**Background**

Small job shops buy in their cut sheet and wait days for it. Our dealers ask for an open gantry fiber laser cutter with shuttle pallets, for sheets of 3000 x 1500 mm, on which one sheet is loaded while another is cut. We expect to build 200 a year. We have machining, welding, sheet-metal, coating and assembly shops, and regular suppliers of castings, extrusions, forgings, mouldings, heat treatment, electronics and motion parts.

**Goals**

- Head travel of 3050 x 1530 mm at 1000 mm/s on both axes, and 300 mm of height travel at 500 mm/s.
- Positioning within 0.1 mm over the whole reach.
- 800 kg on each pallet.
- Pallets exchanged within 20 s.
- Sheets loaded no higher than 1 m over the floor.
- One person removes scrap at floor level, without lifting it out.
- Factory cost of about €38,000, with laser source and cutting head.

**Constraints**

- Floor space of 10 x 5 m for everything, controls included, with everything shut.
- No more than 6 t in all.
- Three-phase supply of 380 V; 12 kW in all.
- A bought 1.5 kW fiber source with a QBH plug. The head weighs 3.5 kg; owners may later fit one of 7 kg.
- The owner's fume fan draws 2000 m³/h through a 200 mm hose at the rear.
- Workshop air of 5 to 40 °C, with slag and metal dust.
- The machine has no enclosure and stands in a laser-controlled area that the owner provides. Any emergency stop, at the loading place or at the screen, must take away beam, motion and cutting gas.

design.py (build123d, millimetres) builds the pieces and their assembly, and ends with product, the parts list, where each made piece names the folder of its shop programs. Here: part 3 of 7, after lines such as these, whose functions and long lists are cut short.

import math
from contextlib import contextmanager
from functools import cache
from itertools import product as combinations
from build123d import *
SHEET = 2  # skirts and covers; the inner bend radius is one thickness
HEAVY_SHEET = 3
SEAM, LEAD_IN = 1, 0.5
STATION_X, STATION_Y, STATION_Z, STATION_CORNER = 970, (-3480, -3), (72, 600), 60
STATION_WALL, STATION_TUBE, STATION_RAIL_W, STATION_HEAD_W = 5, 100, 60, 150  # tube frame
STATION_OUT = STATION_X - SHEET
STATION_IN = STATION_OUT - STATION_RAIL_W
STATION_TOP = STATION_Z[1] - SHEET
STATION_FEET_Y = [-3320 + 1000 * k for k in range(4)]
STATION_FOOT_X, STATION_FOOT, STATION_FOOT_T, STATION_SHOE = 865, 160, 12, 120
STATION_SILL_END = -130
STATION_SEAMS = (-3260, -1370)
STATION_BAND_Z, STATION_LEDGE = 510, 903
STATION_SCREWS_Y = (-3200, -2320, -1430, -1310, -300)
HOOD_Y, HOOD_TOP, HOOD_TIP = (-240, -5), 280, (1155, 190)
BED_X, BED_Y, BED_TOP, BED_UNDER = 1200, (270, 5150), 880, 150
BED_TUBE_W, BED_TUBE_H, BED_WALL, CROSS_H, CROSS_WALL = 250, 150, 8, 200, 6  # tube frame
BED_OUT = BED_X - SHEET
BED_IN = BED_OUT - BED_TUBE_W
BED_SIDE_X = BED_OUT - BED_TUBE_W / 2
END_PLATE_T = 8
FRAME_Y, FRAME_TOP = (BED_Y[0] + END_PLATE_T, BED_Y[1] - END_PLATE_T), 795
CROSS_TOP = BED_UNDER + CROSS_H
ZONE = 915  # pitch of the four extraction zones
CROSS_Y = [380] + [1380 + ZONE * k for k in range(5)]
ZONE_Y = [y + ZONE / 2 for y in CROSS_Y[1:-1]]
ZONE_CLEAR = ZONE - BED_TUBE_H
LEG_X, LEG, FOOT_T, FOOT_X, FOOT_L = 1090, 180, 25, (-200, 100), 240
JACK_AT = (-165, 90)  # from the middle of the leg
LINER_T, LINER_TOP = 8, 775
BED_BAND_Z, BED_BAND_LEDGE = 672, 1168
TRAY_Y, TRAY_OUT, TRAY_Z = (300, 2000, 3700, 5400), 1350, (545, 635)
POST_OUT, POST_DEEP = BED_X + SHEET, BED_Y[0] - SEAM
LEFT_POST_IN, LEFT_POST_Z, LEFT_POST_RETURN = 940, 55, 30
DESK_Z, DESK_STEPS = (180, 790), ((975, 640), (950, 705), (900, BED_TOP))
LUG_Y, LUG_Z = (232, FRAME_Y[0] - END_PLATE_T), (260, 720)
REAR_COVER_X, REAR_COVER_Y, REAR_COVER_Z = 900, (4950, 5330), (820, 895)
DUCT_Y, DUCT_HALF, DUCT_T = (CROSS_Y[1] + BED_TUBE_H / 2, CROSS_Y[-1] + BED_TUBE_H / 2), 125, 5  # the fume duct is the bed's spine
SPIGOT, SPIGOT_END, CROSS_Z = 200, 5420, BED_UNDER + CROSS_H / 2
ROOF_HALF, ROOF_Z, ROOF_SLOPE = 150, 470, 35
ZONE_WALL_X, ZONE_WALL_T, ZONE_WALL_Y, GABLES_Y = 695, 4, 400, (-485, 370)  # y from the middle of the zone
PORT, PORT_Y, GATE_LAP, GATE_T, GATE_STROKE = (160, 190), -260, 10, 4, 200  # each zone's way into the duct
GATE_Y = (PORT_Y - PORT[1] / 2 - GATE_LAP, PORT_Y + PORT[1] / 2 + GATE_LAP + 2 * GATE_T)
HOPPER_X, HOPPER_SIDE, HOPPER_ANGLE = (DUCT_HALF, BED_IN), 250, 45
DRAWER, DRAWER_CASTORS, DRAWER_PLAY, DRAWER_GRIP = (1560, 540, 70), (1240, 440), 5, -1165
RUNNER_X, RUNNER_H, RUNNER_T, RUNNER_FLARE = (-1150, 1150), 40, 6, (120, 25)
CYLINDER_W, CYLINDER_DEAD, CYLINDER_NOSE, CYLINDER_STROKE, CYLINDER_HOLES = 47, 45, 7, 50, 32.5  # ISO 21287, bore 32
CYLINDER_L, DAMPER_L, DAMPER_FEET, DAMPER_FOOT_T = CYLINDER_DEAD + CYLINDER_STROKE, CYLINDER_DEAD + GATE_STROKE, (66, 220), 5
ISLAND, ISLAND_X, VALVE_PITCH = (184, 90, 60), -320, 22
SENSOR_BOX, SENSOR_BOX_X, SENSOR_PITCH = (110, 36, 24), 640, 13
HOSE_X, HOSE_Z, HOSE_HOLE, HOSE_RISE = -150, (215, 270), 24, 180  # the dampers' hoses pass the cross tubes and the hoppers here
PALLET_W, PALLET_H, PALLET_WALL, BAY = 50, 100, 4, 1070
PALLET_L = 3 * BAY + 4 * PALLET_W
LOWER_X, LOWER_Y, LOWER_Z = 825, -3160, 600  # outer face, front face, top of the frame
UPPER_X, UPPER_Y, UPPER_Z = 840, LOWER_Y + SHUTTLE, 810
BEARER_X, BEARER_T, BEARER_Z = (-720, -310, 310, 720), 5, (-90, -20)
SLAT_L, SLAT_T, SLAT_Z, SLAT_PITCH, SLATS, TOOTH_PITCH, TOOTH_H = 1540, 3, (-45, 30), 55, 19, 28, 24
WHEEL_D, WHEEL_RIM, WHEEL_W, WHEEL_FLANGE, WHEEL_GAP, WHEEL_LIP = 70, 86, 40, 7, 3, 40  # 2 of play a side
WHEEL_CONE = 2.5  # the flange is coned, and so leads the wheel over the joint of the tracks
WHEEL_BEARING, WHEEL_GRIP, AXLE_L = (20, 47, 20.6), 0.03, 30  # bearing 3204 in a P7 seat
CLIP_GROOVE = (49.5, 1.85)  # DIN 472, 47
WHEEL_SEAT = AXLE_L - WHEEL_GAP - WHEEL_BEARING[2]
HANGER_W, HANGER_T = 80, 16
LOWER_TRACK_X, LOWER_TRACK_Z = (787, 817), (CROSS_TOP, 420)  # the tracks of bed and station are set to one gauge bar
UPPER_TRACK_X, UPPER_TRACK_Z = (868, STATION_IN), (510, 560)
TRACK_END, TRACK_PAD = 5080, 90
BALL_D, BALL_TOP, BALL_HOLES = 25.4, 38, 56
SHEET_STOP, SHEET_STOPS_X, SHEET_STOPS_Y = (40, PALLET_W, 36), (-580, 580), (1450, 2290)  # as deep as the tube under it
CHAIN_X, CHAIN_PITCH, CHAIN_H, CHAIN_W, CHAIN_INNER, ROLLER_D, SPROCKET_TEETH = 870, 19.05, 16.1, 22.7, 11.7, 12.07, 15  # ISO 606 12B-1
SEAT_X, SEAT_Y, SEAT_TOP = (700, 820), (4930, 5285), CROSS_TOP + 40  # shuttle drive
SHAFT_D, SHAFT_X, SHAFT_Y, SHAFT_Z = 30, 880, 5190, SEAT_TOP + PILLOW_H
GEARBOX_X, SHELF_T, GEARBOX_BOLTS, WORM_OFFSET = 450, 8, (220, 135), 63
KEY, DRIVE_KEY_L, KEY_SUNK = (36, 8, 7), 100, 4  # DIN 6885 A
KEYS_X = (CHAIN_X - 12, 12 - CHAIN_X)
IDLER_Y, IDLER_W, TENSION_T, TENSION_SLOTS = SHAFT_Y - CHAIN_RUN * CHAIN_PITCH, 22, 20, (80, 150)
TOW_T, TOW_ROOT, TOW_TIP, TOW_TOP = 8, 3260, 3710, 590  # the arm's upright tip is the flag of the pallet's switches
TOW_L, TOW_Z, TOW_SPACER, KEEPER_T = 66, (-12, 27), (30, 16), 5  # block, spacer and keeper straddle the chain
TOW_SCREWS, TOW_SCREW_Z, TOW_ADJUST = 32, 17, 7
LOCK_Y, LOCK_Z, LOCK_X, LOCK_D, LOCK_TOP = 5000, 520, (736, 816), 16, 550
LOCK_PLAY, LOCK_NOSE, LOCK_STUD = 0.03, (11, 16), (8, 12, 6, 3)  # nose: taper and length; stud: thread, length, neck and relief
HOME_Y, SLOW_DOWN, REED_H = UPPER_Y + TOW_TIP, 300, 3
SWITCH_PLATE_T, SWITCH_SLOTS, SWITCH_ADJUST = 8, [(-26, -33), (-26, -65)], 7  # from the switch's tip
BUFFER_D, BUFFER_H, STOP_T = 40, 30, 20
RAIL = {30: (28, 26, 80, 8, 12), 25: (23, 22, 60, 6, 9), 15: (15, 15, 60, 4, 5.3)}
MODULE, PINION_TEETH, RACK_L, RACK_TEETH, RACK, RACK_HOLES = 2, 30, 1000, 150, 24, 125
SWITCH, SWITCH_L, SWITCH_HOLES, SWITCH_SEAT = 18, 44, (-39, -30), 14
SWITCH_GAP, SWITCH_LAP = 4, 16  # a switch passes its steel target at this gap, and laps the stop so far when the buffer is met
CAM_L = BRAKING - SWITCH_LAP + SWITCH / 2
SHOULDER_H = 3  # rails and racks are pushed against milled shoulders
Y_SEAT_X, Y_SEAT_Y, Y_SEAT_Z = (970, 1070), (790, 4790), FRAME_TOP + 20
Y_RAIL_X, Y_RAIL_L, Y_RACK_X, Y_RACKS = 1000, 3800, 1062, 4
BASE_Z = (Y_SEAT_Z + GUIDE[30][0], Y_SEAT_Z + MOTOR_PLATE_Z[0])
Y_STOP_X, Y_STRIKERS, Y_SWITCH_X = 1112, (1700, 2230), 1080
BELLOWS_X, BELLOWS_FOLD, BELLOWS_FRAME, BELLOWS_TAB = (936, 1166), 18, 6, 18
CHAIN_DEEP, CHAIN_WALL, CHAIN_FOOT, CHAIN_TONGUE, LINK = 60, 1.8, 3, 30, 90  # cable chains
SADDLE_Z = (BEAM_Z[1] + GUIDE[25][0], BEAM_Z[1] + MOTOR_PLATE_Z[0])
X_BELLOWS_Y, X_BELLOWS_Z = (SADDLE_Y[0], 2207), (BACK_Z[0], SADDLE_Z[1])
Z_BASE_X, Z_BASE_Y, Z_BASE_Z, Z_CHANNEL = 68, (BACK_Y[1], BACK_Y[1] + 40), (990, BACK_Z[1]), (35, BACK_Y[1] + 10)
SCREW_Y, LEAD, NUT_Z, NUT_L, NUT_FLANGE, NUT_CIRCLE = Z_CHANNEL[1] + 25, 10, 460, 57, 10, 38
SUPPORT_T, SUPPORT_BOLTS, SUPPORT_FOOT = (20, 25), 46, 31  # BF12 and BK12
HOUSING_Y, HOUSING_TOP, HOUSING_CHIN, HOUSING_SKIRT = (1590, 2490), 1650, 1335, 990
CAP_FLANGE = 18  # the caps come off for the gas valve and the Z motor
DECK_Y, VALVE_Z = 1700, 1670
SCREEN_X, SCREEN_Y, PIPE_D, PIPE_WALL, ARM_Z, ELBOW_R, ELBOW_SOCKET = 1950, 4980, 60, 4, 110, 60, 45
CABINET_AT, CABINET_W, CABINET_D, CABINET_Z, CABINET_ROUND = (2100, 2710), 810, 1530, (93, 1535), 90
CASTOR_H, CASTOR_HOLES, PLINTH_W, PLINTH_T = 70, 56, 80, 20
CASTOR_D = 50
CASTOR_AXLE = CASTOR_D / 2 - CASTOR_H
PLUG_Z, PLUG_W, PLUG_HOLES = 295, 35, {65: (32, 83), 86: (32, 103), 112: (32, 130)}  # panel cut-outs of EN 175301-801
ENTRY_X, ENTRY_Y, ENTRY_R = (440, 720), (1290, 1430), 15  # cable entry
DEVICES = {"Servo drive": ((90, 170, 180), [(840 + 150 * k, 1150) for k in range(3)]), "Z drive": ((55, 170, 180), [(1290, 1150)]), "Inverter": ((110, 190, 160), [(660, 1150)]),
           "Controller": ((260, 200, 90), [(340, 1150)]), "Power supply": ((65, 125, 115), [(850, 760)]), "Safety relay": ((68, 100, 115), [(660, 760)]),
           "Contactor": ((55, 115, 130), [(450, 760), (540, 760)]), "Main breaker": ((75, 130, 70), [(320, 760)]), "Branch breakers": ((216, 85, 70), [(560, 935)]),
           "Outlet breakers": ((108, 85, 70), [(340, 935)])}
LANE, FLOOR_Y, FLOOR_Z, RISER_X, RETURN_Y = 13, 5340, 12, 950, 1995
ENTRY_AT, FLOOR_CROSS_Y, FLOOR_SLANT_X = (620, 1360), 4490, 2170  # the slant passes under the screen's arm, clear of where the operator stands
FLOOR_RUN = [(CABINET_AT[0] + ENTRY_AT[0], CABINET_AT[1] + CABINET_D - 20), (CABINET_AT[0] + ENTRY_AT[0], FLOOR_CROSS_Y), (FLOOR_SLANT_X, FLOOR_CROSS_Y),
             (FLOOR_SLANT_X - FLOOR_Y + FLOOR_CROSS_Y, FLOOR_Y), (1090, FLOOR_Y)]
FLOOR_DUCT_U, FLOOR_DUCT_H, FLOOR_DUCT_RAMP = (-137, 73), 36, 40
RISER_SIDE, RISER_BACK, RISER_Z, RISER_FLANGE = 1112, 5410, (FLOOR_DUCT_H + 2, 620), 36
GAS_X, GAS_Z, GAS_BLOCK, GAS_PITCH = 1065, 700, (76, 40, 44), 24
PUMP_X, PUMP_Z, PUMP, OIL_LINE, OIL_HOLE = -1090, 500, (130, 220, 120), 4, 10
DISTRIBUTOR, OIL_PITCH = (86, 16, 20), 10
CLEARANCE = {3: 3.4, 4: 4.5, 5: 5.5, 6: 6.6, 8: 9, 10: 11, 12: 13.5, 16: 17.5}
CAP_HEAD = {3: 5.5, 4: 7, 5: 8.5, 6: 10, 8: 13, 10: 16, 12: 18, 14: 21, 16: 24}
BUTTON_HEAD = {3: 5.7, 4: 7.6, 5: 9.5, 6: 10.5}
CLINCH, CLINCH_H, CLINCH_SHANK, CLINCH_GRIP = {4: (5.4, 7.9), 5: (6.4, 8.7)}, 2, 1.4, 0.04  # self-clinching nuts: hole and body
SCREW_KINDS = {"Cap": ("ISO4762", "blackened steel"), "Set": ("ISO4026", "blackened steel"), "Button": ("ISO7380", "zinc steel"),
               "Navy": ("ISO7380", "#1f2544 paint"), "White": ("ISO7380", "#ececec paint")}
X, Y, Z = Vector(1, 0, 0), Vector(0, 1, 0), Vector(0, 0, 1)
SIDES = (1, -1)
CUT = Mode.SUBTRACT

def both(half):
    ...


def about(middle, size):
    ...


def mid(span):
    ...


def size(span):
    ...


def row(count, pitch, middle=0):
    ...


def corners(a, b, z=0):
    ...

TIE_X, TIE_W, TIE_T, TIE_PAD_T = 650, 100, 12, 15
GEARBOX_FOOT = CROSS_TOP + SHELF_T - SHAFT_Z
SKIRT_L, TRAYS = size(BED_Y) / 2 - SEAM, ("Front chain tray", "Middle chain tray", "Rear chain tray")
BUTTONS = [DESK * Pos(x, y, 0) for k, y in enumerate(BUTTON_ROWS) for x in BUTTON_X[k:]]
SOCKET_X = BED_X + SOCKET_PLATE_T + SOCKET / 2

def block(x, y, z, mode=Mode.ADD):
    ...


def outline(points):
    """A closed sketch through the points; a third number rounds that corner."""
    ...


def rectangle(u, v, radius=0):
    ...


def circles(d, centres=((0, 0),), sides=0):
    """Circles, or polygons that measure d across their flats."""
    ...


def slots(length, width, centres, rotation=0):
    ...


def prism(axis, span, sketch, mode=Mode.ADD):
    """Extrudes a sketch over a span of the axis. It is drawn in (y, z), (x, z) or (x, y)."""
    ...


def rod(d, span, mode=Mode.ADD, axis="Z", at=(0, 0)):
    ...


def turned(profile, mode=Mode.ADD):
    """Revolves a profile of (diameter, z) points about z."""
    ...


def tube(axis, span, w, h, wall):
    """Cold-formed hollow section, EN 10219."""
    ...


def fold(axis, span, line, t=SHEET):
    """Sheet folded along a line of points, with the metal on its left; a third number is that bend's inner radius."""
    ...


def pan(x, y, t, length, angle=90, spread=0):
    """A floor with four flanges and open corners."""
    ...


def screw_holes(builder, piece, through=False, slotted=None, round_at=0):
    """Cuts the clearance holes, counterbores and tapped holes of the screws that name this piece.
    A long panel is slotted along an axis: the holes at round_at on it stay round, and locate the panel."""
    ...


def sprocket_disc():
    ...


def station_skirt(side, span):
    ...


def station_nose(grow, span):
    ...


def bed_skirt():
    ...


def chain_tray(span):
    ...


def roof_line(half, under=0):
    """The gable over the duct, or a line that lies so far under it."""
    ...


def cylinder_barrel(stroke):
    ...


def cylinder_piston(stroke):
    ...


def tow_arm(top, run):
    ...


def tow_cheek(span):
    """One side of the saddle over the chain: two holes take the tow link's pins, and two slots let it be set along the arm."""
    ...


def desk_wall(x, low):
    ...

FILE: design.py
def housing_side():
    front, rear, top, sill = HOUSING_Y[0] + SHEET, HOUSING_Y[1], HOUSING_TOP - SHEET, SADDLE_Z[1] + 4
    prism("X", both(SHEET / 2), outline([(front, HOUSING_CHIN), (DECK_Y, HOUSING_CHIN), (DECK_Y, sill), (X_BELLOWS_Y[1] + 3, sill), (X_BELLOWS_Y[1] + 3, HOUSING_SKIRT), (rear, HOUSING_SKIRT), (rear, top), (front, top, SHEET)]))


def cap_wrap(cap):
    half, high = size(cap[1]) / 2, cap[2] - HOUSING_TOP
    fold("X", both(size(cap[0]) / 2), [(half + CAP_FLANGE, SHEET), (half, SHEET), (half, high), (-half, high), (-half, SHEET), (-half - CAP_FLANGE, SHEET)])


def cap_side(cap):
    half, high = size(cap[1]) / 2 - SHEET, cap[2] - HOUSING_TOP - SHEET
    prism("X", both(SHEET / 2), outline([(half, 0), (half, high, SHEET), (-half, high, SHEET), (-half, 0)]))


def chain_hood(width, reach):
    half = width / 2 + 2 * HEAVY_SHEET
    fold("Y", (-reach, 0), [(half, -CHAIN_DEEP), (half, HEAVY_SHEET), (-half, HEAVY_SHEET), (-half, -CHAIN_DEEP)], HEAVY_SHEET)


def screw_support(thick):
    floor = Z_CHANNEL[1] - SCREW_Y
    block(both(30), (floor, floor + SUPPORT_FOOT), both(thick / 2))
    block(both(17), (floor, 18), both(thick / 2))
    rod(18.1, both(thick / 2), CUT)
    rod(24.1, both(thick / 2 - 4.95), CUT)


def support_bearing(thick, bore):
    rod(18, both(thick / 2))
    rod(24, both(thick / 2 - 5))
    rod(bore, both(thick / 2), CUT)


def cabinet_end(y):
    top = CABINET_Z[1] - SHEET
    prism("Y", (y, y + SHEET), outline([(SHEET, CABINET_Z[0]), (CABINET_W - SHEET, CABINET_Z[0]), (CABINET_W - SHEET, top), (SHEET, top, CABINET_ROUND - SHEET)]))


def device(name):
    """A cased unit with two mounting ears, cooling slots and a terminal strip."""
    w, h, deep = DEVICES[name][0]
    prism("Z", (0, deep), rectangle(both(w / 2), both(h / 2), 3))
    block(both(w / 2 - 5), both(h / 2 + 18), (0, 3))
    block(both(w / 2 - 6), (6 - h / 2, 24 - h / 2), (deep, deep + 10))
    prism("Z", (deep - 2, deep), slots(w - 16, 3, [(0, v) for v in row(4, 8, h / 5)]), CUT)


def hexagon(flats, high, bore=0):
    """A bolt's head or a nut, chamfered on both faces."""
    edge = 0.062 * flats
    prism("Z", (0, high), circles(flats, sides=6))
    turned([(bore, 0), (flats, 0), (1.16 * flats, edge), (1.16 * flats, high - edge), (flats, high), (bore, high)], Mode.INTERSECT)


def jack(d, length):
    hexagon(1.5 * d, 0.625 * d)
    turned([(0, -length), (d - 1.2, -length), (d, 0.6 - length), (d, 0), (0, 0)])


def clinch_nut(d):
    hole, body = CLINCH[d]
    turned([(d, -CLINCH_H), (body, -CLINCH_H), (body, 0), (hole + CLINCH_GRIP, 0), (hole + CLINCH_GRIP, CLINCH_SHANK), (d, CLINCH_SHANK)])


def cable_entry(grow=0):
    return rectangle(*[about(mid(span), size(span) + 2 * grow) for span in (ENTRY_X, ENTRY_Y)], ENTRY_R + grow)


def washer(bore, out, thick):
    rod(out, (0, thick))
    rod(bore, (0, thick), CUT)


def switch_case():
    block((-SWITCH_L, 0), both(SWITCH / 2), (0, SWITCH))
    prism("Z", (0, SWITCH), circles(CLEARANCE[3], [(x, 0) for x in SWITCH_HOLES]), CUT)
    prism("Z", (SWITCH_SEAT, SWITCH), circles(6.5, [(x, 0) for x in SWITCH_HOLES]), CUT)


def rubber_buffer(d):
    turned([(0, -10), (8, -10), (8, 0), (d, 0), (d, BUFFER_H - 2), (d - 4, BUFFER_H), (0, BUFFER_H)])


def pilot_bore(d, span):
    """An H7 bore with a lead-in at each end."""
    low, high, mouth = *span, d + 2 * LEAD_IN
    turned([(0, low), (mouth, low), (d, low + LEAD_IN), (d, high - LEAD_IN), (mouth, high), (0, high)], CUT)


def connector(long):
    """A bulkhead housing on the outside of its plate, with its insert; a hood seals on the collar and latches on the pins."""
    wide, collar = both(PLUG_W / 2 + 4), 27
    prism("Z", (0, 5), rectangle(wide, both(PLUG_HOLES[long][1] / 2 + 5), 4))
    prism("Z", (5, collar), rectangle(wide, both(long / 2 + 4), 6))
    prism("X", both(PLUG_W / 2 + 9), circles(6, [(y, collar - 9) for y in both(0.3 * long)]))
    prism("Z", (-12, 0), rectangle(both(PLUG_W / 2 - 0.3), both(long / 2 - 0.3), 8))
    prism("Z", (collar - 12, collar), rectangle(both(PLUG_W / 2), both(long / 2), 4), CUT)


def grommet(d, wall, bore):
    turned([(bore, -3), (d + 6, -3), (d + 6, 0), (d, 0), (d, wall), (d + 3, wall), (d - 2, wall + 2), (bore, wall + 2)])


def make_screw(name):
    d, length = map(int, name.split(" M")[1].split("x"))
    standard = SCREW_KINDS[name.split()[0]][0]
    shank = [(0, -length), (0.8 * d, -length), (d, 0.1 * d - length), (d, 0)]
    with BuildPart() as p:
        if standard == "ISO4762":
            top, key = d, 0.8 * d
            turned(shank + [(CAP_HEAD[d], 0), (CAP_HEAD[d], top), (0, top)])
        elif standard == "ISO7380":
            top, key = 0.55 * d, 0.63 * d
            turned(shank + [(BUTTON_HEAD[d], 0), (BUTTON_HEAD[d], 0.08 * d), (0.85 * BUTTON_HEAD[d], 0.28 * d), (0.8 * d, top), (0, top)])
        else:
            top, key = 0, 0.5 * d
            turned(shank + [(0, 0)])
        prism("Z", (top - 0.4 * d, top), circles(key, sides=6), CUT)
    return p.part


# ---------------------------------------------------------------- bed
def make_bed_sill():
    with BuildPart() as p:
        tube("Y", both(size(FRAME_Y) / 2), BED_TUBE_W, BED_TUBE_H, BED_WALL)
        screw_holes(p, "Bed sill")
    return p.part


def make_bed_girder():
    with BuildPart() as p:
        tube("Y", both(size(FRAME_Y) / 2), BED_TUBE_W, BED_TUBE_H, BED_WALL)
        screw_holes(p, "Bed girder")
    return p.part


def make_bed_post():
    with BuildPart() as p:
        tube("Z", (0, FRAME_TOP - BED_UNDER - 2 * BED_TUBE_H), BED_TUBE_W, BED_TUBE_H, CROSS_WALL)
    return p.part


def make_bed_cross_tube():
    with BuildPart() as p:
        tube("X", both(BED_IN), BED_TUBE_H, CROSS_H, CROSS_WALL)
    return p.part


def make_bed_half_tube():
    with BuildPart() as p:
        tube("X", (DUCT_HALF, BED_IN), BED_TUBE_H, CROSS_H, CROSS_WALL)
        prism("Y", both(BED_TUBE_H / 2), circles(HOSE_HOLE, [(-HOSE_X, z - CROSS_Z) for z in HOSE_Z]), CUT)
        screw_holes(p, "Bed half tube")
    return p.part


def make_hose_grommet():
    with BuildPart() as p:
        grommet(HOSE_HOLE, CROSS_WALL, 17)
    return p.part


def make_bed_leg():
    with BuildPart() as p:
        tube("Z", (0, BED_UNDER - FOOT_T), LEG, LEG, BED_WALL)
    return p.part


def make_bed_foot():
    with BuildPart() as p:
        prism("Z", (0, FOOT_T), rectangle(FOOT_X, both(FOOT_L / 2), 5))
        rod(22, (0, FOOT_T), CUT, at=(JACK_AT[0], -JACK_AT[1]))  # for an M20 floor anchor
        screw_holes(p, "Bed foot")
    return p.part


def make_bed_jack():
    with BuildPart() as p:
        jack(24, 50)
    return p.part


def make_bed_jack_nut():
    with BuildPart() as p:
        hexagon(36, 12, 24)
    return p.part


def make_bed_liner():
    with BuildPart() as p:
        block(both(LINER_T / 2), FRAME_Y, (CROSS_TOP, LINER_TOP))
        screw_holes(p, "Bed liner")
    return p.part


def make_end_plate():
    with BuildPart() as p:
        block((BELLOWS_X[0] - 4 - BED_SIDE_X, BED_TUBE_W / 2), both(END_PLATE_T / 2), (BED_UNDER, BED_TOP - SHEET))
        rod(40, both(END_PLATE_T), CUT, "Y", (0, BED_UNDER + BED_TUBE_H / 2))  # cable way through the sill
        screw_holes(p, "End plate")
    return p.part


def make_post_lug():
    with BuildPart() as p:
        block((-12, 0), both(size(LUG_Y) / 2), both(20))
        screw_holes(p, "Post lug")
    return p.part


def make_rail_seat():
    with BuildPart() as p:
        # the welded bed is stress-relieved; then both lands and the rib between them, which is the shoulder of rail and rack, are milled in line
        along, land = both(size(Y_SEAT_Y) / 4), Y_SEAT_Z - FRAME_TOP  # two lengths a side
        block(both(size(Y_SEAT_X) / 2), along, (0, land))
        block([x - mid(Y_SEAT_X) for x in (Y_RAIL_X + RAIL[30][0] / 2, Y_RACK_X + MODULE - RACK)], along, (land, land + SHOULDER_H))
        screw_holes(p, "Rail seat")
    return p.part


def make_track_pad():
    with BuildPart() as p:
        block((0, BED_IN - LINER_T - STATION_IN), both(TRACK_PAD / 2 - 10), both(TRACK_PAD / 2))
        screw_holes(p, "Track pad")
    return p.part


def make_bed_lower_track():
    with BuildPart() as p:
        block(both(size(LOWER_TRACK_X) / 2), (-2, SEAT_Y[0]), both(size(LOWER_TRACK_Z) / 2))
        screw_holes(p, "Bed lower track")
    return p.part


def make_bed_upper_track():
    with BuildPart() as p:
        block(both(size(UPPER_TRACK_X) / 2), (-2, TRACK_END), both(size(UPPER_TRACK_Z) / 2))
        screw_holes(p, "Bed upper track")
    return p.part


def make_bed_floor():
    with BuildPart() as p:
        block(both(LOWER_TRACK_X[0] - 15), (CROSS_Y[0] + 40, ZONE_Y[0] + GABLES_Y[0] - 10), (0, HEAVY_SHEET))
    return p.part


def make_hopper():
    with BuildPart() as p:
        slope = math.radians(HOPPER_ANGLE)
        spread = HOPPER_SIDE * math.cos(slope)
        across, along = [wide / 2 - spread - 2 * HEAVY_SHEET * math.sin(slope) for wide in (size(HOPPER_X), ZONE_CLEAR)]
        pan(both(across), both(along), HEAVY_SHEET, HOPPER_SIDE, HOPPER_ANGLE, spread)
        prism("Z", (0, HEAVY_SHEET), rectangle(both(across - 20), both(180), 20), CUT)
        with BuildSketch(Pos(-across, -HOSE_RISE, 0) * Rot(0, HOPPER_ANGLE, 0) * Pos(22 - HOPPER_SIDE, 0, 0)):
            Circle(HOSE_HOLE / 2)
        extrude(amount=10, both=True, mode=CUT)
    return p.part


def make_drawer_runner():
    with BuildPart() as p:
        (mouth, end), (long, wide) = RUNNER_X, RUNNER_FLARE
        fold("Z", both(RUNNER_H / 2), [(mouth, wide), (mouth + long, 0), (end, 0)], RUNNER_T)
    return p.part


def make_drawer_stop():
    with BuildPart() as p:
        block((0, 10), both(DRAWER[1] / 2 + DRAWER_PLAY), (0, RUNNER_H))
    return p.part


def make_scrap_drawer():
    with BuildPart() as p:
        pan(both(DRAWER[0] / 2 - 2 * SHEET), both(DRAWER[1] / 2 - 2 * SHEET), SHEET, DRAWER[2] - 2 * SHEET)
    return p.part


def make_drawer_handle():
    with BuildPart() as p:
        root, top = -DRAWER[0] / 2, DRAWER[2]
        fold("Y", both(80), [(root, top - 45), (root, top), (DRAWER_GRIP, top), (DRAWER_GRIP, top - 32)], 4)
    return p.part


def make_drawer_castor():
    with BuildPart() as p:
        prism("Z", (-3, 0), rectangle(both(35), both(30), 5))
        prism("Y", both(16), outline([(-30, -3), (30, -3), (10, CASTOR_AXLE - 10, 6), (-10, CASTOR_AXLE - 10, 6)]))
        block(both(35), both(13), (-CASTOR_H, -3), CUT)
        rod(8, both(16), axis="Y", at=(0, CASTOR_AXLE))
    return p.part


def make_drawer_wheel():
    with BuildPart() as p:
        rod(CASTOR_D, both(12.5), axis="Y", at=(0, CASTOR_AXLE))
        rod(8.1, both(12.5), CUT, "Y", (0, CASTOR_AXLE))
    return p.part


def make_drive_seat():
    with BuildPart() as p:
        block(both(size(SEAT_X) / 2), SEAT_Y, both((SEAT_TOP - CROSS_TOP) / 2))
        screw_holes(p, "Drive seat", through=True)
    return p.part


def make_gearbox_shelf():
    with BuildPart() as p:
        prism("Z", (0, SHELF_T), rectangle(both(130), (-200, 90), 5))
        screw_holes(p, "Gearbox shelf")
    return p.part


def make_lock_block():
    with BuildPart() as p:
        block((0, size(LOCK_X)), both(30), (SEAT_TOP - LOCK_Z, LOCK_TOP - LOCK_Z))
        rod(LOCK_D, (0, size(LOCK_X)), CUT, "X")
        screw_holes(p, "Lock block")
    return p.part


def make_rear_stop():
    with BuildPart() as p:
        block((-70, 20), both(STOP_T / 2), (SEAT_TOP - LOCK_Z, 25))
        screw_holes(p, "Rear stop", through=True)
    return p.part


def make_y_stop():
    with BuildPart() as p:
        step, target = Y_SWITCH_X + SWITCH / 2 + 2 - Y_STOP_X, BASE_Z[0] - SWITCH - SWITCH_GAP - FRAME_TOP  # the limit switch runs over this shoulder
        prism("Y", both(STOP_T / 2), outline([(-40, 0), (30, 0), (30, 60), (step, 60), (step, target), (-40, target)]))
        screw_holes(p, "Y stop", through=True)
    return p.part


def make_y_cam():
    with BuildPart() as p:
        block(both(8), both(CAM_L / 2), (0, BASE_Z[0] - SWITCH - SWITCH_GAP - FRAME_TOP))
    return p.part


def make_duct_floor():
    with BuildPart() as p:
        top = CROSS_TOP - DUCT_T
        fold("Y", both(ZONE / 2), [(-DUCT_HALF, top), (-DUCT_HALF, BED_UNDER), (DUCT_HALF, BED_UNDER), (DUCT_HALF, top)], DUCT_T)
    return p.part


def make_duct_top():
    with BuildPart() as p:
        block(both(DUCT_HALF), DUCT_Y, (-DUCT_T, 0))
        for y in ZONE_Y:  # the duct is also cleaned out through these ports
            prism("Z", (-DUCT_T, 0), rectangle(both(PORT[0] / 2), about(y + PORT_Y, PORT[1]), 10), CUT)
        screw_holes(p, "Duct top")
    return p.part


def make_duct_end():
    with BuildPart() as p:
        prism("Y", (0, DUCT_T), rectangle(both(DUCT_HALF), both(SPIGOT / 2 + 12), 5))
        rod(SPIGOT - 2 * HEAVY_SHEET, (0, DUCT_T), CUT, "Y")
    return p.part


def make_zone_wall():
    with BuildPart() as p:
        # parts two zones, and ties the half tubes together over the duct
        block(both(ZONE_WALL_X), both(ZONE_WALL_T / 2), (0, ROOF_Z - CROSS_TOP))
    return p.part


def make_duct_roof():
    with BuildPart() as p:
        # a bare wear part like the slats: it takes the spent beam, sheds slag and lifts off; the fume passes under its eaves
        fold("Y", both(ZONE / 2 - ZONE_WALL_T), roof_line(ROOF_HALF), HEAVY_SHEET)
    return p.part


def make_duct_cap():
    with BuildPart() as p:
        half = DUCT_HALF - DUCT_T
        prism("Y", both(HEAVY_SHEET / 2), outline([(half, CROSS_TOP), *roof_line(half, HEAVY_SHEET), (-half, CROSS_TOP)]))
    return p.part


def make_exhaust_spigot():
    with BuildPart() as p:
        washer(SPIGOT - 2 * HEAVY_SHEET, SPIGOT, SPIGOT_END - DUCT_Y[1] - DUCT_T)  # takes a 200 mm exhaust hose behind the rear cover
    return p.part


def make_damper_gate():
    with BuildPart() as p:
        fold("X", both(PORT[0] / 2 + GATE_LAP), [(GATE_Y[0], 0), (GATE_Y[1], 0), (GATE_Y[1], 38)], GATE_T)
        screw_holes(p, "Damper gate")
    return p.part


def make_damper_cylinder():
    with BuildPart() as p:
        cylinder_barrel(GATE_STROKE)
        for z in row(2, DAMPER_FEET[1], DAMPER_L / 2):
            block(both(DAMPER_FEET[0] / 2 + 8), (-CYLINDER_W / 2, DAMPER_FOOT_T - CYLINDER_W / 2), about(z, 20))
        screw_holes(p, "Damper cylinder")
    return p.part


def make_damper_rod():
    with BuildPart() as p:
        cylinder_piston(GATE_STROKE)
    return p.part


def make_cylinder_body():
    with BuildPart() as p:
        cylinder_barrel(CYLINDER_STROKE)
        prism("Z", (0, CYLINDER_L), circles(5.5, corners(CYLINDER_HOLES, CYLINDER_HOLES)), CUT)
        for z in row(2, CYLINDER_STROKE, CYLINDER_L / 2):  # reed switches
            block(about(-CYLINDER_W / 2, 2 * REED_H), both(3), about(z, 24))
    return p.part


def make_cylinder_rod():
    with BuildPart() as p:
        cylinder_piston(CYLINDER_STROKE)
    return p.part


def make_valve_island():
    with BuildPart() as p:
        w, h, deep = ISLAND
        block(both(w / 2 + 16), both(h / 2), (0, 6))
        block(both(w / 2), both(h / 2), (6, 30))
        with Locations(*[(x, 0, (30 + deep) / 2) for x in row(6, VALVE_PITCH) + [3.5 * VALVE_PITCH]]):  # the last is the dump valve
            Box(20, h, deep - 30)
        screw_holes(p, "Valve island")
    return p.part


def make_sensor_box():
    with BuildPart() as p:
        w, h, deep = SENSOR_BOX
        block(both(w / 2 + 16), both(h / 2), (0, 6))
        block(both(w / 2), both(h / 2), (6, deep))
        prism("Y", (h / 2, h / 2 + 8), circles(8, [(x, deep / 2) for x in row(8, SENSOR_PITCH)]))
        screw_holes(p, "Sensor box")
    return p.part


def make_temperature_sensor():
    with BuildPart() as p:
        block(both(6), (-14, 18), (0, 3))
        block(both(6), (-14, -2), (0, 8))
        screw_holes(p, "Temperature sensor")
    return p.part


def make_gas_inlet():
    with BuildPart() as p:
        w, h, deep = GAS_BLOCK
        block(both(w / 2 + 16), both(h / 2), (0, 6))
        block(both(w / 2), both(h / 2), (6, deep))
        prism("Z", (deep / 2 - 6, deep), circles(11.5, [(x, 0) for x in row(3, GAS_PITCH)]), CUT)
        prism("Y", (-h / 2, 0), circles(8, [(x, deep / 2) for x in row(3, GAS_PITCH)]), CUT)
        screw_holes(p, "Gas inlet")
    return p.part


def make_oil_pump():
    with BuildPart() as p:
        w, h, deep = PUMP
        block(both(w / 2 - 5), (0, h / 2 + 24), (0, 3))
        prism("Y", (-h / 2, h / 6), rectangle(both(w / 2), (3, deep), 12))  # tank
        prism("Y", (h / 6, h / 2), rectangle(both(w / 2), (3, 0.6 * deep), 6))  # motor and timer
        rod(36, (h / 6, h / 6 + 16), axis="Y", at=(w / 4, 0.8 * deep))  # filler cap
        screw_holes(p, "Oil pump")
    return p.part


def make_oil_distributor():
    with BuildPart() as p:
        long, wide, high = DISTRIBUTOR
        block(both(long / 2), both(wide / 2), (0, high))
        prism("Z", (high, high + 8), circles(8, [(x, 0) for x in row(6, OIL_PITCH)]))
        screw_holes(p, "Oil distributor")
    return p.part


def make_lock_pin():
    with BuildPart() as p:
        tip, d = size(LOCK_X) - CYLINDER_NOSE, LOCK_D - LOCK_PLAY
        (stud, long, neck, relief), (taper, nose) = LOCK_STUD, LOCK_NOSE
        turned([(0, -long), (stud - 2, -long), (stud, 1 - long), (stud, -relief), (neck, -relief), (neck, 0), (d, 0), (d, tip - nose), (d - taper, tip), (0, tip)])
    return p.part


def make_switch_plate():
    with BuildPart() as p:
        prism("Z", both(SWITCH_PLATE_T / 2), rectangle((-SWITCH_L - 4, -10), (-84, 12), 3))
        prism("Z", both(SWITCH_PLATE_T / 2), slots(CLEARANCE[6] + 2 * SWITCH_ADJUST, CLEARANCE[6], SWITCH_SLOTS, 90), CUT)
        screw_holes(p, "Switch plate")
    return p.part


# ---------------------------------------------------------------- bed covers
def make_bed_left_skirt():
    with BuildPart() as p:
        bed_skirt()
        screw_holes(p, "Bed left skirt", slotted=Y)
    return p.part


def make_bed_front_skirt():
    with BuildPart() as p:
        bed_skirt()
        screw_holes(p, "Bed front skirt", slotted=Y)
    return p.part


def make_bed_rear_skirt():
    with BuildPart() as p:
        bed_skirt()
        screw_holes(p, "Bed rear skirt", slotted=Y)
    return p.part


def make_bed_band():
    with BuildPart() as p:
        fold("Y", both(SKIRT_L / 2), [(POST_OUT, BED_BAND_Z), (POST_OUT, BED_TOP), (BED_BAND_LEDGE, BED_TOP)])
        screw_holes(p, "Bed band", slotted=Y)
    return p.part


def make_front_chain_tray():
    with BuildPart() as p:
        chain_tray(TRAY_Y[:2])
        screw_holes(p, "Front chain tray")
    return p.part


def make_middle_chain_tray():
    with BuildPart() as p:
        chain_tray(TRAY_Y[1:3])
        screw_holes(p, "Middle chain tray")
    return p.part


def make_rear_chain_tray():
    with BuildPart() as p:
        chain_tray(TRAY_Y[2:])
        block((BED_X, POST_OUT), (BED_Y[1], TRAY_Y[-1]), (TRAY_Z[0] + 18, BED_BAND_Z), CUT)  # the cables leave behind the bed
        screw_holes(p, "Rear chain tray")
    return p.part


def make_rear_cover():
    with BuildPart() as p:
        (front, rear), (lip, top) = REAR_COVER_Y, REAR_COVER_Z
        fold("X", both(REAR_COVER_X - SHEET), [(rear, BED_UNDER), (rear, top), (front, top), (front, lip)])
        prism("Y", (rear - SHEET, rear), slots(2 * SPIGOT + 8, SPIGOT + 8, [(0, CROSS_Z - SPIGOT / 2)], 90), CUT)  # lifts off over the spigot
        screw_holes(p, "Rear cover")
    return p.part


def make_rear_cheek():
    with BuildPart() as p:
        half, back = (REAR_COVER_Z[1] - BED_UNDER) / 2, BED_Y[1]
        fold("Z", both(half), [(-SHEET, REAR_COVER_Y[1]), (-SHEET, back), (100, back)])
        for s in SIDES:
            block((30, 100), (back, back + SHEET), (s * 200, s * half), CUT)
        screw_holes(p, "Rear cheek")
    return p.part


def make_riser_cover():
    with BuildPart() as p:
        # shields the leads from the floor duct up to the chain tray
        left, right = REAR_COVER_X, RISER_SIDE
        fold("Z", RISER_Z, [(left - RISER_FLANGE, REAR_COVER_Y[1]), (left, REAR_COVER_Y[1]), (left, RISER_BACK), (right, RISER_BACK), (right, BED_Y[1]), (right + RISER_FLANGE, BED_Y[1])])
        block((right, right + SHEET), about(FLOOR_Y - 4, 10 * LANE), (TRAY_Z[0] + 10, RISER_Z[1]), CUT)
        screw_holes(p, "Riser cover")
    return p.part


def make_riser_lid():
    with BuildPart() as p:
        span = (RISER_Z[1], RISER_Z[1] + SHEET)
        prism("Z", span, rectangle((REAR_COVER_X + SEAM, BED_OUT), (BED_Y[1] + SHEET + SEAM, RISER_BACK + SHEET), 4))
        block(about(GAS_X, GAS_BLOCK[0]), (BED_Y[1], BED_Y[1] + 75), span, CUT)
    return p.part


def make_floor_duct():
    with BuildPart() as p:
        start, (left, right) = Vector(FLOOR_RUN[0]), FLOOR_DUCT_U
        outer, inner = [[(left - FLOOR_DUCT_RAMP + 1.5 * wall, 0), (left + wall / 2, FLOOR_DUCT_H - wall), (right - wall / 2, FLOOR_DUCT_H - wall), (right + FLOOR_DUCT_RAMP - 1.5 * wall, 0)] for wall in (0, HEAVY_SHEET)]
        sweep(Pos(start) * (Plane.XZ * outline(outer + inner[::-1])), Wire.make_polygon(FLOOR_RUN, close=False), transition=Transition.RIGHT)
        block((RISER_SIDE + SHEET, RISER_SIDE + SHEET + HEAVY_SHEET), about(FLOOR_Y + mid(FLOOR_DUCT_U), 160), (FLOOR_DUCT_H, FLOOR_DUCT_H + 36))
        block((SOCKET_X, FLOOR_SLANT_X - SCREEN_Y + FLOOR_CROSS_Y), about(SCREEN_Y, 40), (0, 24), CUT)  # the screen's leads leave under its arm
        screw_holes(p, "Floor duct")
    return p.part


def make_left_post():
    with BuildPart() as p:
        fold("Z", (LEFT_POST_Z, BED_TOP - SHEET), [(-POST_OUT, POST_DEEP), (-POST_OUT, 0), (-LEFT_POST_IN, 0), (-LEFT_POST_IN, LEFT_POST_RETURN)])
        screw_holes(p, "Left post")
    return p.part


def make_left_post_wall():
    with BuildPart() as p:
        block((-LEFT_POST_IN - SHEET, -LEFT_POST_IN), (LEFT_POST_RETURN, POST_DEEP), (LEFT_POST_Z, BED_TOP - SHEET))
    return p.part


def make_left_post_cap():
    with BuildPart() as p:
        prism("Z", (BED_TOP - SHEET, BED_TOP), outline([(-POST_OUT, POST_DEEP), (-POST_OUT, 0, 2 * SHEET), (-LEFT_POST_IN, 0, 2 * SHEET), (-LEFT_POST_IN, POST_DEEP)]))
    return p.part


def make_desk_front():
    with BuildPart() as p:
        inner = DESK_STEPS[-1][0]
        fold("X", (inner, POST_OUT), [(POST_DEEP, BED_TOP), (0, DESK_Z[1]), (0, DESK_Z[0])])
        for x, z in DESK_STEPS[:-1]:
            block((inner, x), (0, SHEET), (DESK_Z[0], z), CUT)
        with Locations(*BUTTONS):
            Cylinder(22.3 / 2, 4 * SHEET, mode=CUT)  # IEC 60947-5-1 D22
    return p.part


def make_desk_outer_wall():
    with BuildPart() as p:
        desk_wall(BED_X, DESK_Z[0])
        prism("X", (BED_X, POST_OUT), slots(100, 6, [(90, z) for z in row(9, 28, 345)]), CUT)
        screw_holes(p, "Desk outer wall")
    return p.part


def make_desk_inner_wall():
    with BuildPart() as p:
        desk_wall(DESK_STEPS[0][0], DESK_Z[0])
        rod(50, about(DESK_STEPS[0][0], 10), CUT, "X", (210, 755))
    return p.part


def make_desk_cheek():
    with BuildPart() as p:
        desk_wall(DESK_STEPS[2][0], DESK_STEPS[1][1])
    return p.part


def make_push_button():
    with BuildPart() as p:
        turned([(0, -40), (19, -40), (19, -18), (22, -18), (22, 0), (27, 0), (25, 3), (20, 3), (20, 2), (19, 2), (19, 4), (0, 4)])
    return p.part


def make_stop_button():
    with BuildPart() as p:
        turned([(0, -40), (19, -40), (19, -18), (22, -18), (22, 0), (27, 0), (27, 4), (18, 4), (18, 12), (30, 12), (30, 20, 4), (0, 20)])
    return p.part


def make_panel_nut():
    with BuildPart() as p:
        prism("Z", (-4, 0), circles(26, sides=6))
        rod(22, (-4, 0), CUT)
    return p.part


# ---------------------------------------------------------------- loading station
def make_station_foot():
    with BuildPart() as p:
        prism("Z", (0, STATION_FOOT_T), rectangle(both(STATION_FOOT / 2), both(STATION_FOOT / 2), 3))
        screw_holes(p, "Station foot")
    return p.part


def make_station_shoe():
    with BuildPart() as p:
        tube("X", (-STATION_SHOE, -5), STATION_SHOE, STATION_Z[0] - STATION_FOOT_T, STATION_WALL)
    return p.part


def make_station_jack():
    with BuildPart() as p:
        jack(12, 30)
    return p.part


def make_station_jack_nut():
    with BuildPart() as p:
        hexagon(18, 6, 12)
    return p.part


def make_station_sill():
    with BuildPart() as p:
        tube("Y", (STATION_Y[0] + STATION_CORNER, STATION_SILL_END), STATION_TUBE, STATION_TUBE, STATION_WALL)
        screw_holes(p, "Station sill")
    return p.part


def make_station_front_sill():
    with BuildPart() as p:
        tube("X", both(STATION_OUT - STATION_TUBE), STATION_TUBE, STATION_TUBE, STATION_WALL)
        screw_holes(p, "Station front sill")
    return p.part


def make_station_post():
    with BuildPart() as p:
        tube("Z", (STATION_Z[0] + STATION_TUBE, STATION_TOP - STATION_TUBE), STATION_RAIL_W, STATION_TUBE, STATION_WALL)
    return p.part


def make_station_cross_tube():
    with BuildPart() as p:
        tube("X", both(STATION_IN), STATION_TUBE, STATION_TUBE, STATION_WALL)
    return p.part


def make_station_right_rail():
    with BuildPart() as p:
        tube("Y", (STATION_Y[0] + STATION_CORNER, STATION_Y[1]), STATION_RAIL_W, STATION_TUBE, STATION_WALL)
        screw_holes(p, "Station right rail")
    return p.part


def make_station_left_rail():
    with BuildPart() as p:
        tube("Y", (STATION_Y[0] + STATION_CORNER, STATION_Y[1]), STATION_RAIL_W, STATION_TUBE, STATION_WALL)
        screw_holes(p, "Station left rail")
    return p.part


def make_station_head_tube():
    with BuildPart() as p:
        tube("X", both(STATION_IN), STATION_HEAD_W, STATION_TUBE, STATION_WALL)
        screw_holes(p, "Station head tube")
    return p.part


def make_station_lower_track():
    with BuildPart() as p:
        block(both(size(LOWER_TRACK_X) / 2), (STATION_FEET_Y[0] - 30, STATION_Y[1]), both(size(LOWER_TRACK_Z) / 2))
    return p.part


def make_station_upper_track():
    with BuildPart() as p:
        block(both(size(UPPER_TRACK_X) / 2), (LOWER_Y - 15, STATION_Y[1]), both(size(UPPER_TRACK_Z) / 2))
    return p.part


def make_front_stop():
    with BuildPart() as p:
        prism("Y", both(STOP_T / 2), outline([(775, 510, 5), (STATION_IN, 510), (STATION_IN, 586), (875, 586, 6), (875, 625, 5), (815, 625, 5), (775, 575, 5)]))
        screw_holes(p, "Front stop", through=True)
    return p.part

def make_tie_bar():
    with BuildPart() as p:
        block(both(TIE_W / 2), (STATION_FEET_Y[-1] - 30, CROSS_Y[0] + 10), (0, TIE_T))
        screw_holes(p, "Tie bar")
    return p.part


def make_tie_pad():
    with BuildPart() as p:
        block(both(TIE_W / 2), both(30), (0, TIE_PAD_T))
        screw_holes(p, "Tie pad")
    return p.part


def make_station_front_skirt():
    with BuildPart() as p:
        station_nose(0, (STATION_Z[0], STATION_TOP))
        screw_holes(p, "Station front skirt", slotted=X)
    return p.part


def make_station_front_band():
    with BuildPart() as p:
        station_nose(SHEET, (STATION_BAND_Z, STATION_Z[1]))
        screw_holes(p, "Station front band", slotted=X)
    return p.part


def make_station_deck():
    with BuildPart() as p:
        prism("Z", (STATION_TOP, STATION_Z[1]), outline([(-STATION_X, STATION_SEAMS[0]), (-STATION_X, STATION_Y[0], STATION_CORNER), (STATION_X, STATION_Y[0], STATION_CORNER), (STATION_X, STATION_SEAMS[0])]))
        screw_holes(p, "Station deck")
    return p.part


def make_station_right_front_skirt():
    with BuildPart() as p:
        station_skirt(1, STATION_SEAMS)
        screw_holes(p, "Station right front skirt", slotted=Y, round_at=STATION_SCREWS_Y[1])
    return p.part


def make_station_left_front_skirt():
    with BuildPart() as p:
        station_skirt(-1, STATION_SEAMS)
        screw_holes(p, "Station left front skirt", slotted=Y, round_at=STATION_SCREWS_Y[1])
    return p.part


def make_station_right_rear_skirt():
    with BuildPart() as p:
        station_skirt(1, (STATION_SEAMS[1], STATION_Y[1]))
        block((STATION_OUT, STATION_X), (HOOD_Y[0] + 40, 0), (STATION_Z[0], HOOD_TOP - 20), CUT)
        screw_holes(p, "Station right rear skirt")
    return p.part


def make_station_left_rear_skirt():
    with BuildPart() as p:
        station_skirt(-1, (STATION_SEAMS[1], STATION_Y[1]))
        screw_holes(p, "Station left rear skirt")
    return p.part


def make_station_side_band():
    with BuildPart() as p:
        block(both(SHEET / 2), (STATION_SEAMS[0] + SEAM, STATION_Y[1]), (STATION_BAND_Z, STATION_Z[1]))
        screw_holes(p, "Station side band", slotted=Y, round_at=STATION_SCREWS_Y[2])
    return p.part


def make_cable_hood():
    with BuildPart() as p:
        x, z = HOOD_TIP
        fold("Y", HOOD_Y, [(STATION_X, HOOD_TOP + 32), (STATION_X, HOOD_TOP), (x, z), (x - 13, z - 27)])
        screw_holes(p, "Cable hood")
    return p.part


def make_hood_rib():
    with BuildPart() as p:
        # carries a foot that is set on the hood
        fall = (HOOD_TOP - HOOD_TIP[1]) / (HOOD_TIP[0] - STATION_X)
        near, far = [(STATION_X + out, HOOD_TOP - fall * out) for out in (60, 140)]
        root, low = STATION_OUT - STATION_TUBE, STATION_Z[0]
        prism("Y", (STATION_SILL_END, STATION_SILL_END + 8), outline([(root, low), (STATION_OUT, low), (STATION_OUT, low + 70), (far[0], far[1] - 15), far, near, (root, low + STATION_TUBE)]))
    return p.part


def make_thumb_screw():
    with BuildPart() as p:
        turned([(0, -10), (4, -10), (5, -9.5), (5, 0), (19, 0), (20, 0.5), (20, 3.5), (19, 4), (0, 4)])
    return p.part


def make_ball_cup():
    with BuildPart() as p:
        ear = BALL_HOLES / 2 + 16
        prism("Z", (0, 2), outline([(-ear, 0, 8), (0, -27, 20), (ear, 0, 8), (0, 27, 20)]))
        turned([(0, 2), (40, 2), (40, 22, 5), (31, 24), (27, 30), (0, 30)])
        with Locations((0, 0, BALL_TOP - BALL_D / 2)):
            Sphere(BALL_D / 2 + 0.05, mode=CUT)
        screw_holes(p, "Ball cup")
    return p.part


def make_transfer_ball():
    with BuildPart() as p:
        with Locations((0, 0, BALL_TOP - BALL_D / 2)):
            Sphere(BALL_D / 2)
    return p.part


def make_buffer():
    with BuildPart() as p:
        rubber_buffer(BUFFER_D)
    return p.part


def make_x_buffer():
    with BuildPart() as p:
        rubber_buffer(30)
    return p.part


# ---------------------------------------------------------------- pallets
def make_lower_side_tube():
    with BuildPart() as p:
        tube("Y", (PALLET_W, PALLET_L - PALLET_W), PALLET_W, PALLET_H, PALLET_WALL)
    return p.part


def make_upper_side_tube():
    with BuildPart() as p:
        tube("Y", (PALLET_W, PALLET_L - PALLET_W), PALLET_W, PALLET_H, PALLET_WALL)
        screw_holes(p, "Upper side tube")
    return p.part


def make_lower_end_tube():
    with BuildPart() as p:
        tube("X", both(LOWER_X), PALLET_W, PALLET_H, PALLET_WALL)
    return p.part


def make_upper_end_tube():
    with BuildPart() as p:
        tube("X", both(UPPER_X), PALLET_W, PALLET_H, PALLET_WALL)
        screw_holes(p, "Upper end tube")
    return p.part


def make_lower_cross_tube():
    with BuildPart() as p:
        tube("X", both(LOWER_X - PALLET_W), PALLET_W, PALLET_H, PALLET_WALL)
    return p.part


def make_upper_cross_tube():
    with BuildPart() as p:
        tube("X", both(UPPER_X - PALLET_W), PALLET_W, PALLET_H, PALLET_WALL)
    return p.part


def make_slat_bearer():
    with BuildPart() as p:
        block(both(BEARER_T / 2), both(BAY / 2), BEARER_Z)
        with Locations(*[(0, y, (SLAT_Z[0] + BEARER_Z[1]) / 2) for y in row(SLATS, SLAT_PITCH)]):
            Box(BEARER_T, SLAT_T + 0.3, BEARER_Z[1] - SLAT_Z[0], mode=CUT)
    return p.part


def make_slat():
    with BuildPart() as p:
        root, tip = SLAT_Z[1] - TOOTH_H, SLAT_Z[1]
        teeth = [corner for x in row(SLAT_L // TOOTH_PITCH, TOOTH_PITCH) for corner in ((x - TOOTH_PITCH / 2, root), (x - 1.5, tip), (x + 1.5, tip))]
        prism("Y", both(SLAT_T / 2), outline([(SLAT_L / 2, root), (SLAT_L / 2, SLAT_Z[0]), (-SLAT_L / 2, SLAT_Z[0]), *teeth]))
    return p.part


def make_sheet_stop():
    with BuildPart() as p:
        block(both(SHEET_STOP[0] / 2), both(SHEET_STOP[1] / 2), (0, SHEET_STOP[2]))
    return p.part


def make_lower_hanger():
    with BuildPart() as p:
        block(both(HANGER_T / 2), both(HANGER_W / 2), (-28, LOWER_Z - 55 - LOWER_TRACK_Z[1] - WHEEL_D / 2))
        screw_holes(p, "Lower hanger")
    return p.part


def make_upper_hanger():
    with BuildPart() as p:
        block(both(HANGER_T / 2), both(HANGER_W / 2), (-28, UPPER_Z - 10 - UPPER_TRACK_Z[1] - WHEEL_D / 2))
        screw_holes(p, "Upper hanger")
    return p.part


def make_lower_tow_arm():
    with BuildPart() as p:
        tow_arm(LOWER_Z, -1)
        screw_holes(p, "Lower tow arm")
    return p.part


def make_upper_tow_arm():
    with BuildPart() as p:
        tow_arm(UPPER_Z, 1)
        screw_holes(p, "Upper tow arm")
    return p.part


def make_lower_tow_block():
    with BuildPart() as p:
        tow_cheek((LOWER_X + TOW_T - CHAIN_X, -TOW_SPACER[0] / 2))
    return p.part


def make_upper_tow_block():
    with BuildPart() as p:
        tow_cheek((UPPER_X + TOW_T - CHAIN_X, -TOW_SPACER[0] / 2))
    return p.part


def make_tow_spacer():
    with BuildPart() as p:
        block(both(TOW_SPACER[0] / 2), both(TOW_L / 2 - TOW_ADJUST), about(TOW_SCREW_Z, TOW_SPACER[1]))
        screw_holes(p, "Tow spacer")
    return p.part


def make_tow_keeper():
    with BuildPart() as p:
        tow_cheek((TOW_SPACER[0] / 2, TOW_SPACER[0] / 2 + KEEPER_T))
    return p.part


def make_pallet_wheel():
    with BuildPart() as p:
        bore, clip = WHEEL_BEARING[1] - WHEEL_GRIP, WHEEL_SEAT + WHEEL_BEARING[2]
        turned([(WHEEL_LIP, 0), (WHEEL_RIM, 0), (WHEEL_RIM, WHEEL_FLANGE - WHEEL_CONE), (WHEEL_D + 2, WHEEL_FLANGE), (WHEEL_D, WHEEL_FLANGE, 0.4), (WHEEL_D, WHEEL_W - 1), (WHEEL_D - 2, WHEEL_W),
                (bore + 2, WHEEL_W), (bore, WHEEL_W - 1), (bore, WHEEL_SEAT, 0.4), (WHEEL_LIP, WHEEL_SEAT)])
        rod(CLIP_GROOVE[0], (clip, clip + CLIP_GROOVE[1]), CUT)
    return p.part


def make_wheel_bearing_outer():
    with BuildPart() as p:
        _, out, wide = WHEEL_BEARING
        rod(out, (WHEEL_SEAT, WHEEL_SEAT + wide))
        chamfer(p.edges().filter_by(GeomType.CIRCLE), 0.8)
        rod(29.1, (WHEEL_SEAT, WHEEL_SEAT + wide), CUT)
        rod(36.1, about(WHEEL_SEAT + wide / 2, 14.1), CUT)
    return p.part


def make_wheel_bearing_inner():
    with BuildPart() as p:
        bore, _, wide = WHEEL_BEARING
        rod(29, (WHEEL_SEAT, WHEEL_SEAT + wide))
        rod(36, about(WHEEL_SEAT + wide / 2, 14))
        rod(bore, (WHEEL_SEAT, WHEEL_SEAT + wide), CUT)
    return p.part


def make_wheel_circlip():
    with BuildPart() as p:
        span = (WHEEL_SEAT + WHEEL_BEARING[2], WHEEL_SEAT + WHEEL_BEARING[2] + 1.75)
        rod(CLIP_GROOVE[0], span)
        rod(41, span, CUT)
        block((15, 30), both(4), span, CUT)
    return p.part


def make_wheel_spacer():
    with BuildPart() as p:
        rod(28, (-WHEEL_GAP, WHEEL_SEAT))  # parted off to suit its welded hanger, so that the flanges stand in line
        rod(WHEEL_BEARING[0] + 0.2, (-WHEEL_GAP, WHEEL_SEAT), CUT)
    return p.part


def make_wheel_axle():
    with BuildPart() as p:
        d = WHEEL_BEARING[0]
        turned([(0, -HANGER_T), (13, -HANGER_T), (16, 1.5 - HANGER_T), (16, 0), (d, 0), (d, AXLE_L), (28, AXLE_L), (28, AXLE_L + 12), (0, AXLE_L + 12)])
        prism("Z", (AXLE_L + 5, AXLE_L + 12), circles(10, sides=6), CUT)
    return p.part


# ---------------------------------------------------------------- shuttle drive
def make_cross_shaft():
    with BuildPart() as p:
        rod(SHAFT_D, both(SHAFT_X), axis="X")
        prism("Z", (SHAFT_D / 2 - KEY_SUNK, SHAFT_D), slots(*KEY[:2], [(x, 0) for x in KEYS_X]), CUT)
        prism("Z", (SHAFT_D / 2 - KEY_SUNK, SHAFT_D), slots(DRIVE_KEY_L, KEY[1], [(GEARBOX_X, 0)]), CUT)
    return p.part


def make_shaft_key():
    with BuildPart() as p:
        prism("Z", (0, KEY[2]), slots(*KEY[:2], [(0, 0)]))
    return p.part


def make_drive_key():
    with BuildPart() as p:
        prism("Z", (0, KEY[2]), slots(DRIVE_KEY_L, KEY[1], [(0, 0)]))
    return p.part


def make_gearmotor():
    with BuildPart() as p:
        prism("X", both(52), rectangle((-105, 72), (GEARBOX_FOOT, 75), 12))
        block(both(125), both(82), (GEARBOX_FOOT, GEARBOX_FOOT + 12))
        for d, span in ((90, (75, 95)), (190, (95, 107)), (165, (107, 320)), (176, (320, 420))):
            rod(d, span, at=(0, -WORM_OFFSET))
        block(both(50), (0, 65), (170, 270))  # terminal box
        rod(45.1, both(52), CUT, "X")
        rod(100.1, both(15.05), CUT, "X")
        screw_holes(p, "Gearmotor")
    return p.part


def make_gearmotor_hub():
    with BuildPart() as p:
        rod(45, both(56), axis="X")
        rod(100, both(15), axis="X")  # worm wheel
        rod(SHAFT_D, both(56), CUT, "X")
        block(both(56), both(KEY[1] / 2), (0, SHAFT_D / 2 + 3.3), CUT)
    return p.part


def make_drive_sprocket():
    with BuildPart() as p:
        sprocket_disc()
        rod(69, (0, 29.5))
        rod(SHAFT_D, both(30), CUT)
        block((0, SHAFT_D / 2 + 3.3), both(KEY[1] / 2), both(30), CUT)
        screw_holes(p, "Drive sprocket")
    return p.part


def make_idler_sprocket():
    with BuildPart() as p:
        sprocket_disc()
        rod(26.1, both(10), CUT)
        rod(34.1, both(3.05), CUT)
    return p.part


def make_idler_ring():
    with BuildPart() as p:
        rod(26, both(IDLER_W / 2))
        rod(34, both(3))
        rod(16.2, both(IDLER_W / 2), CUT)
    return p.part
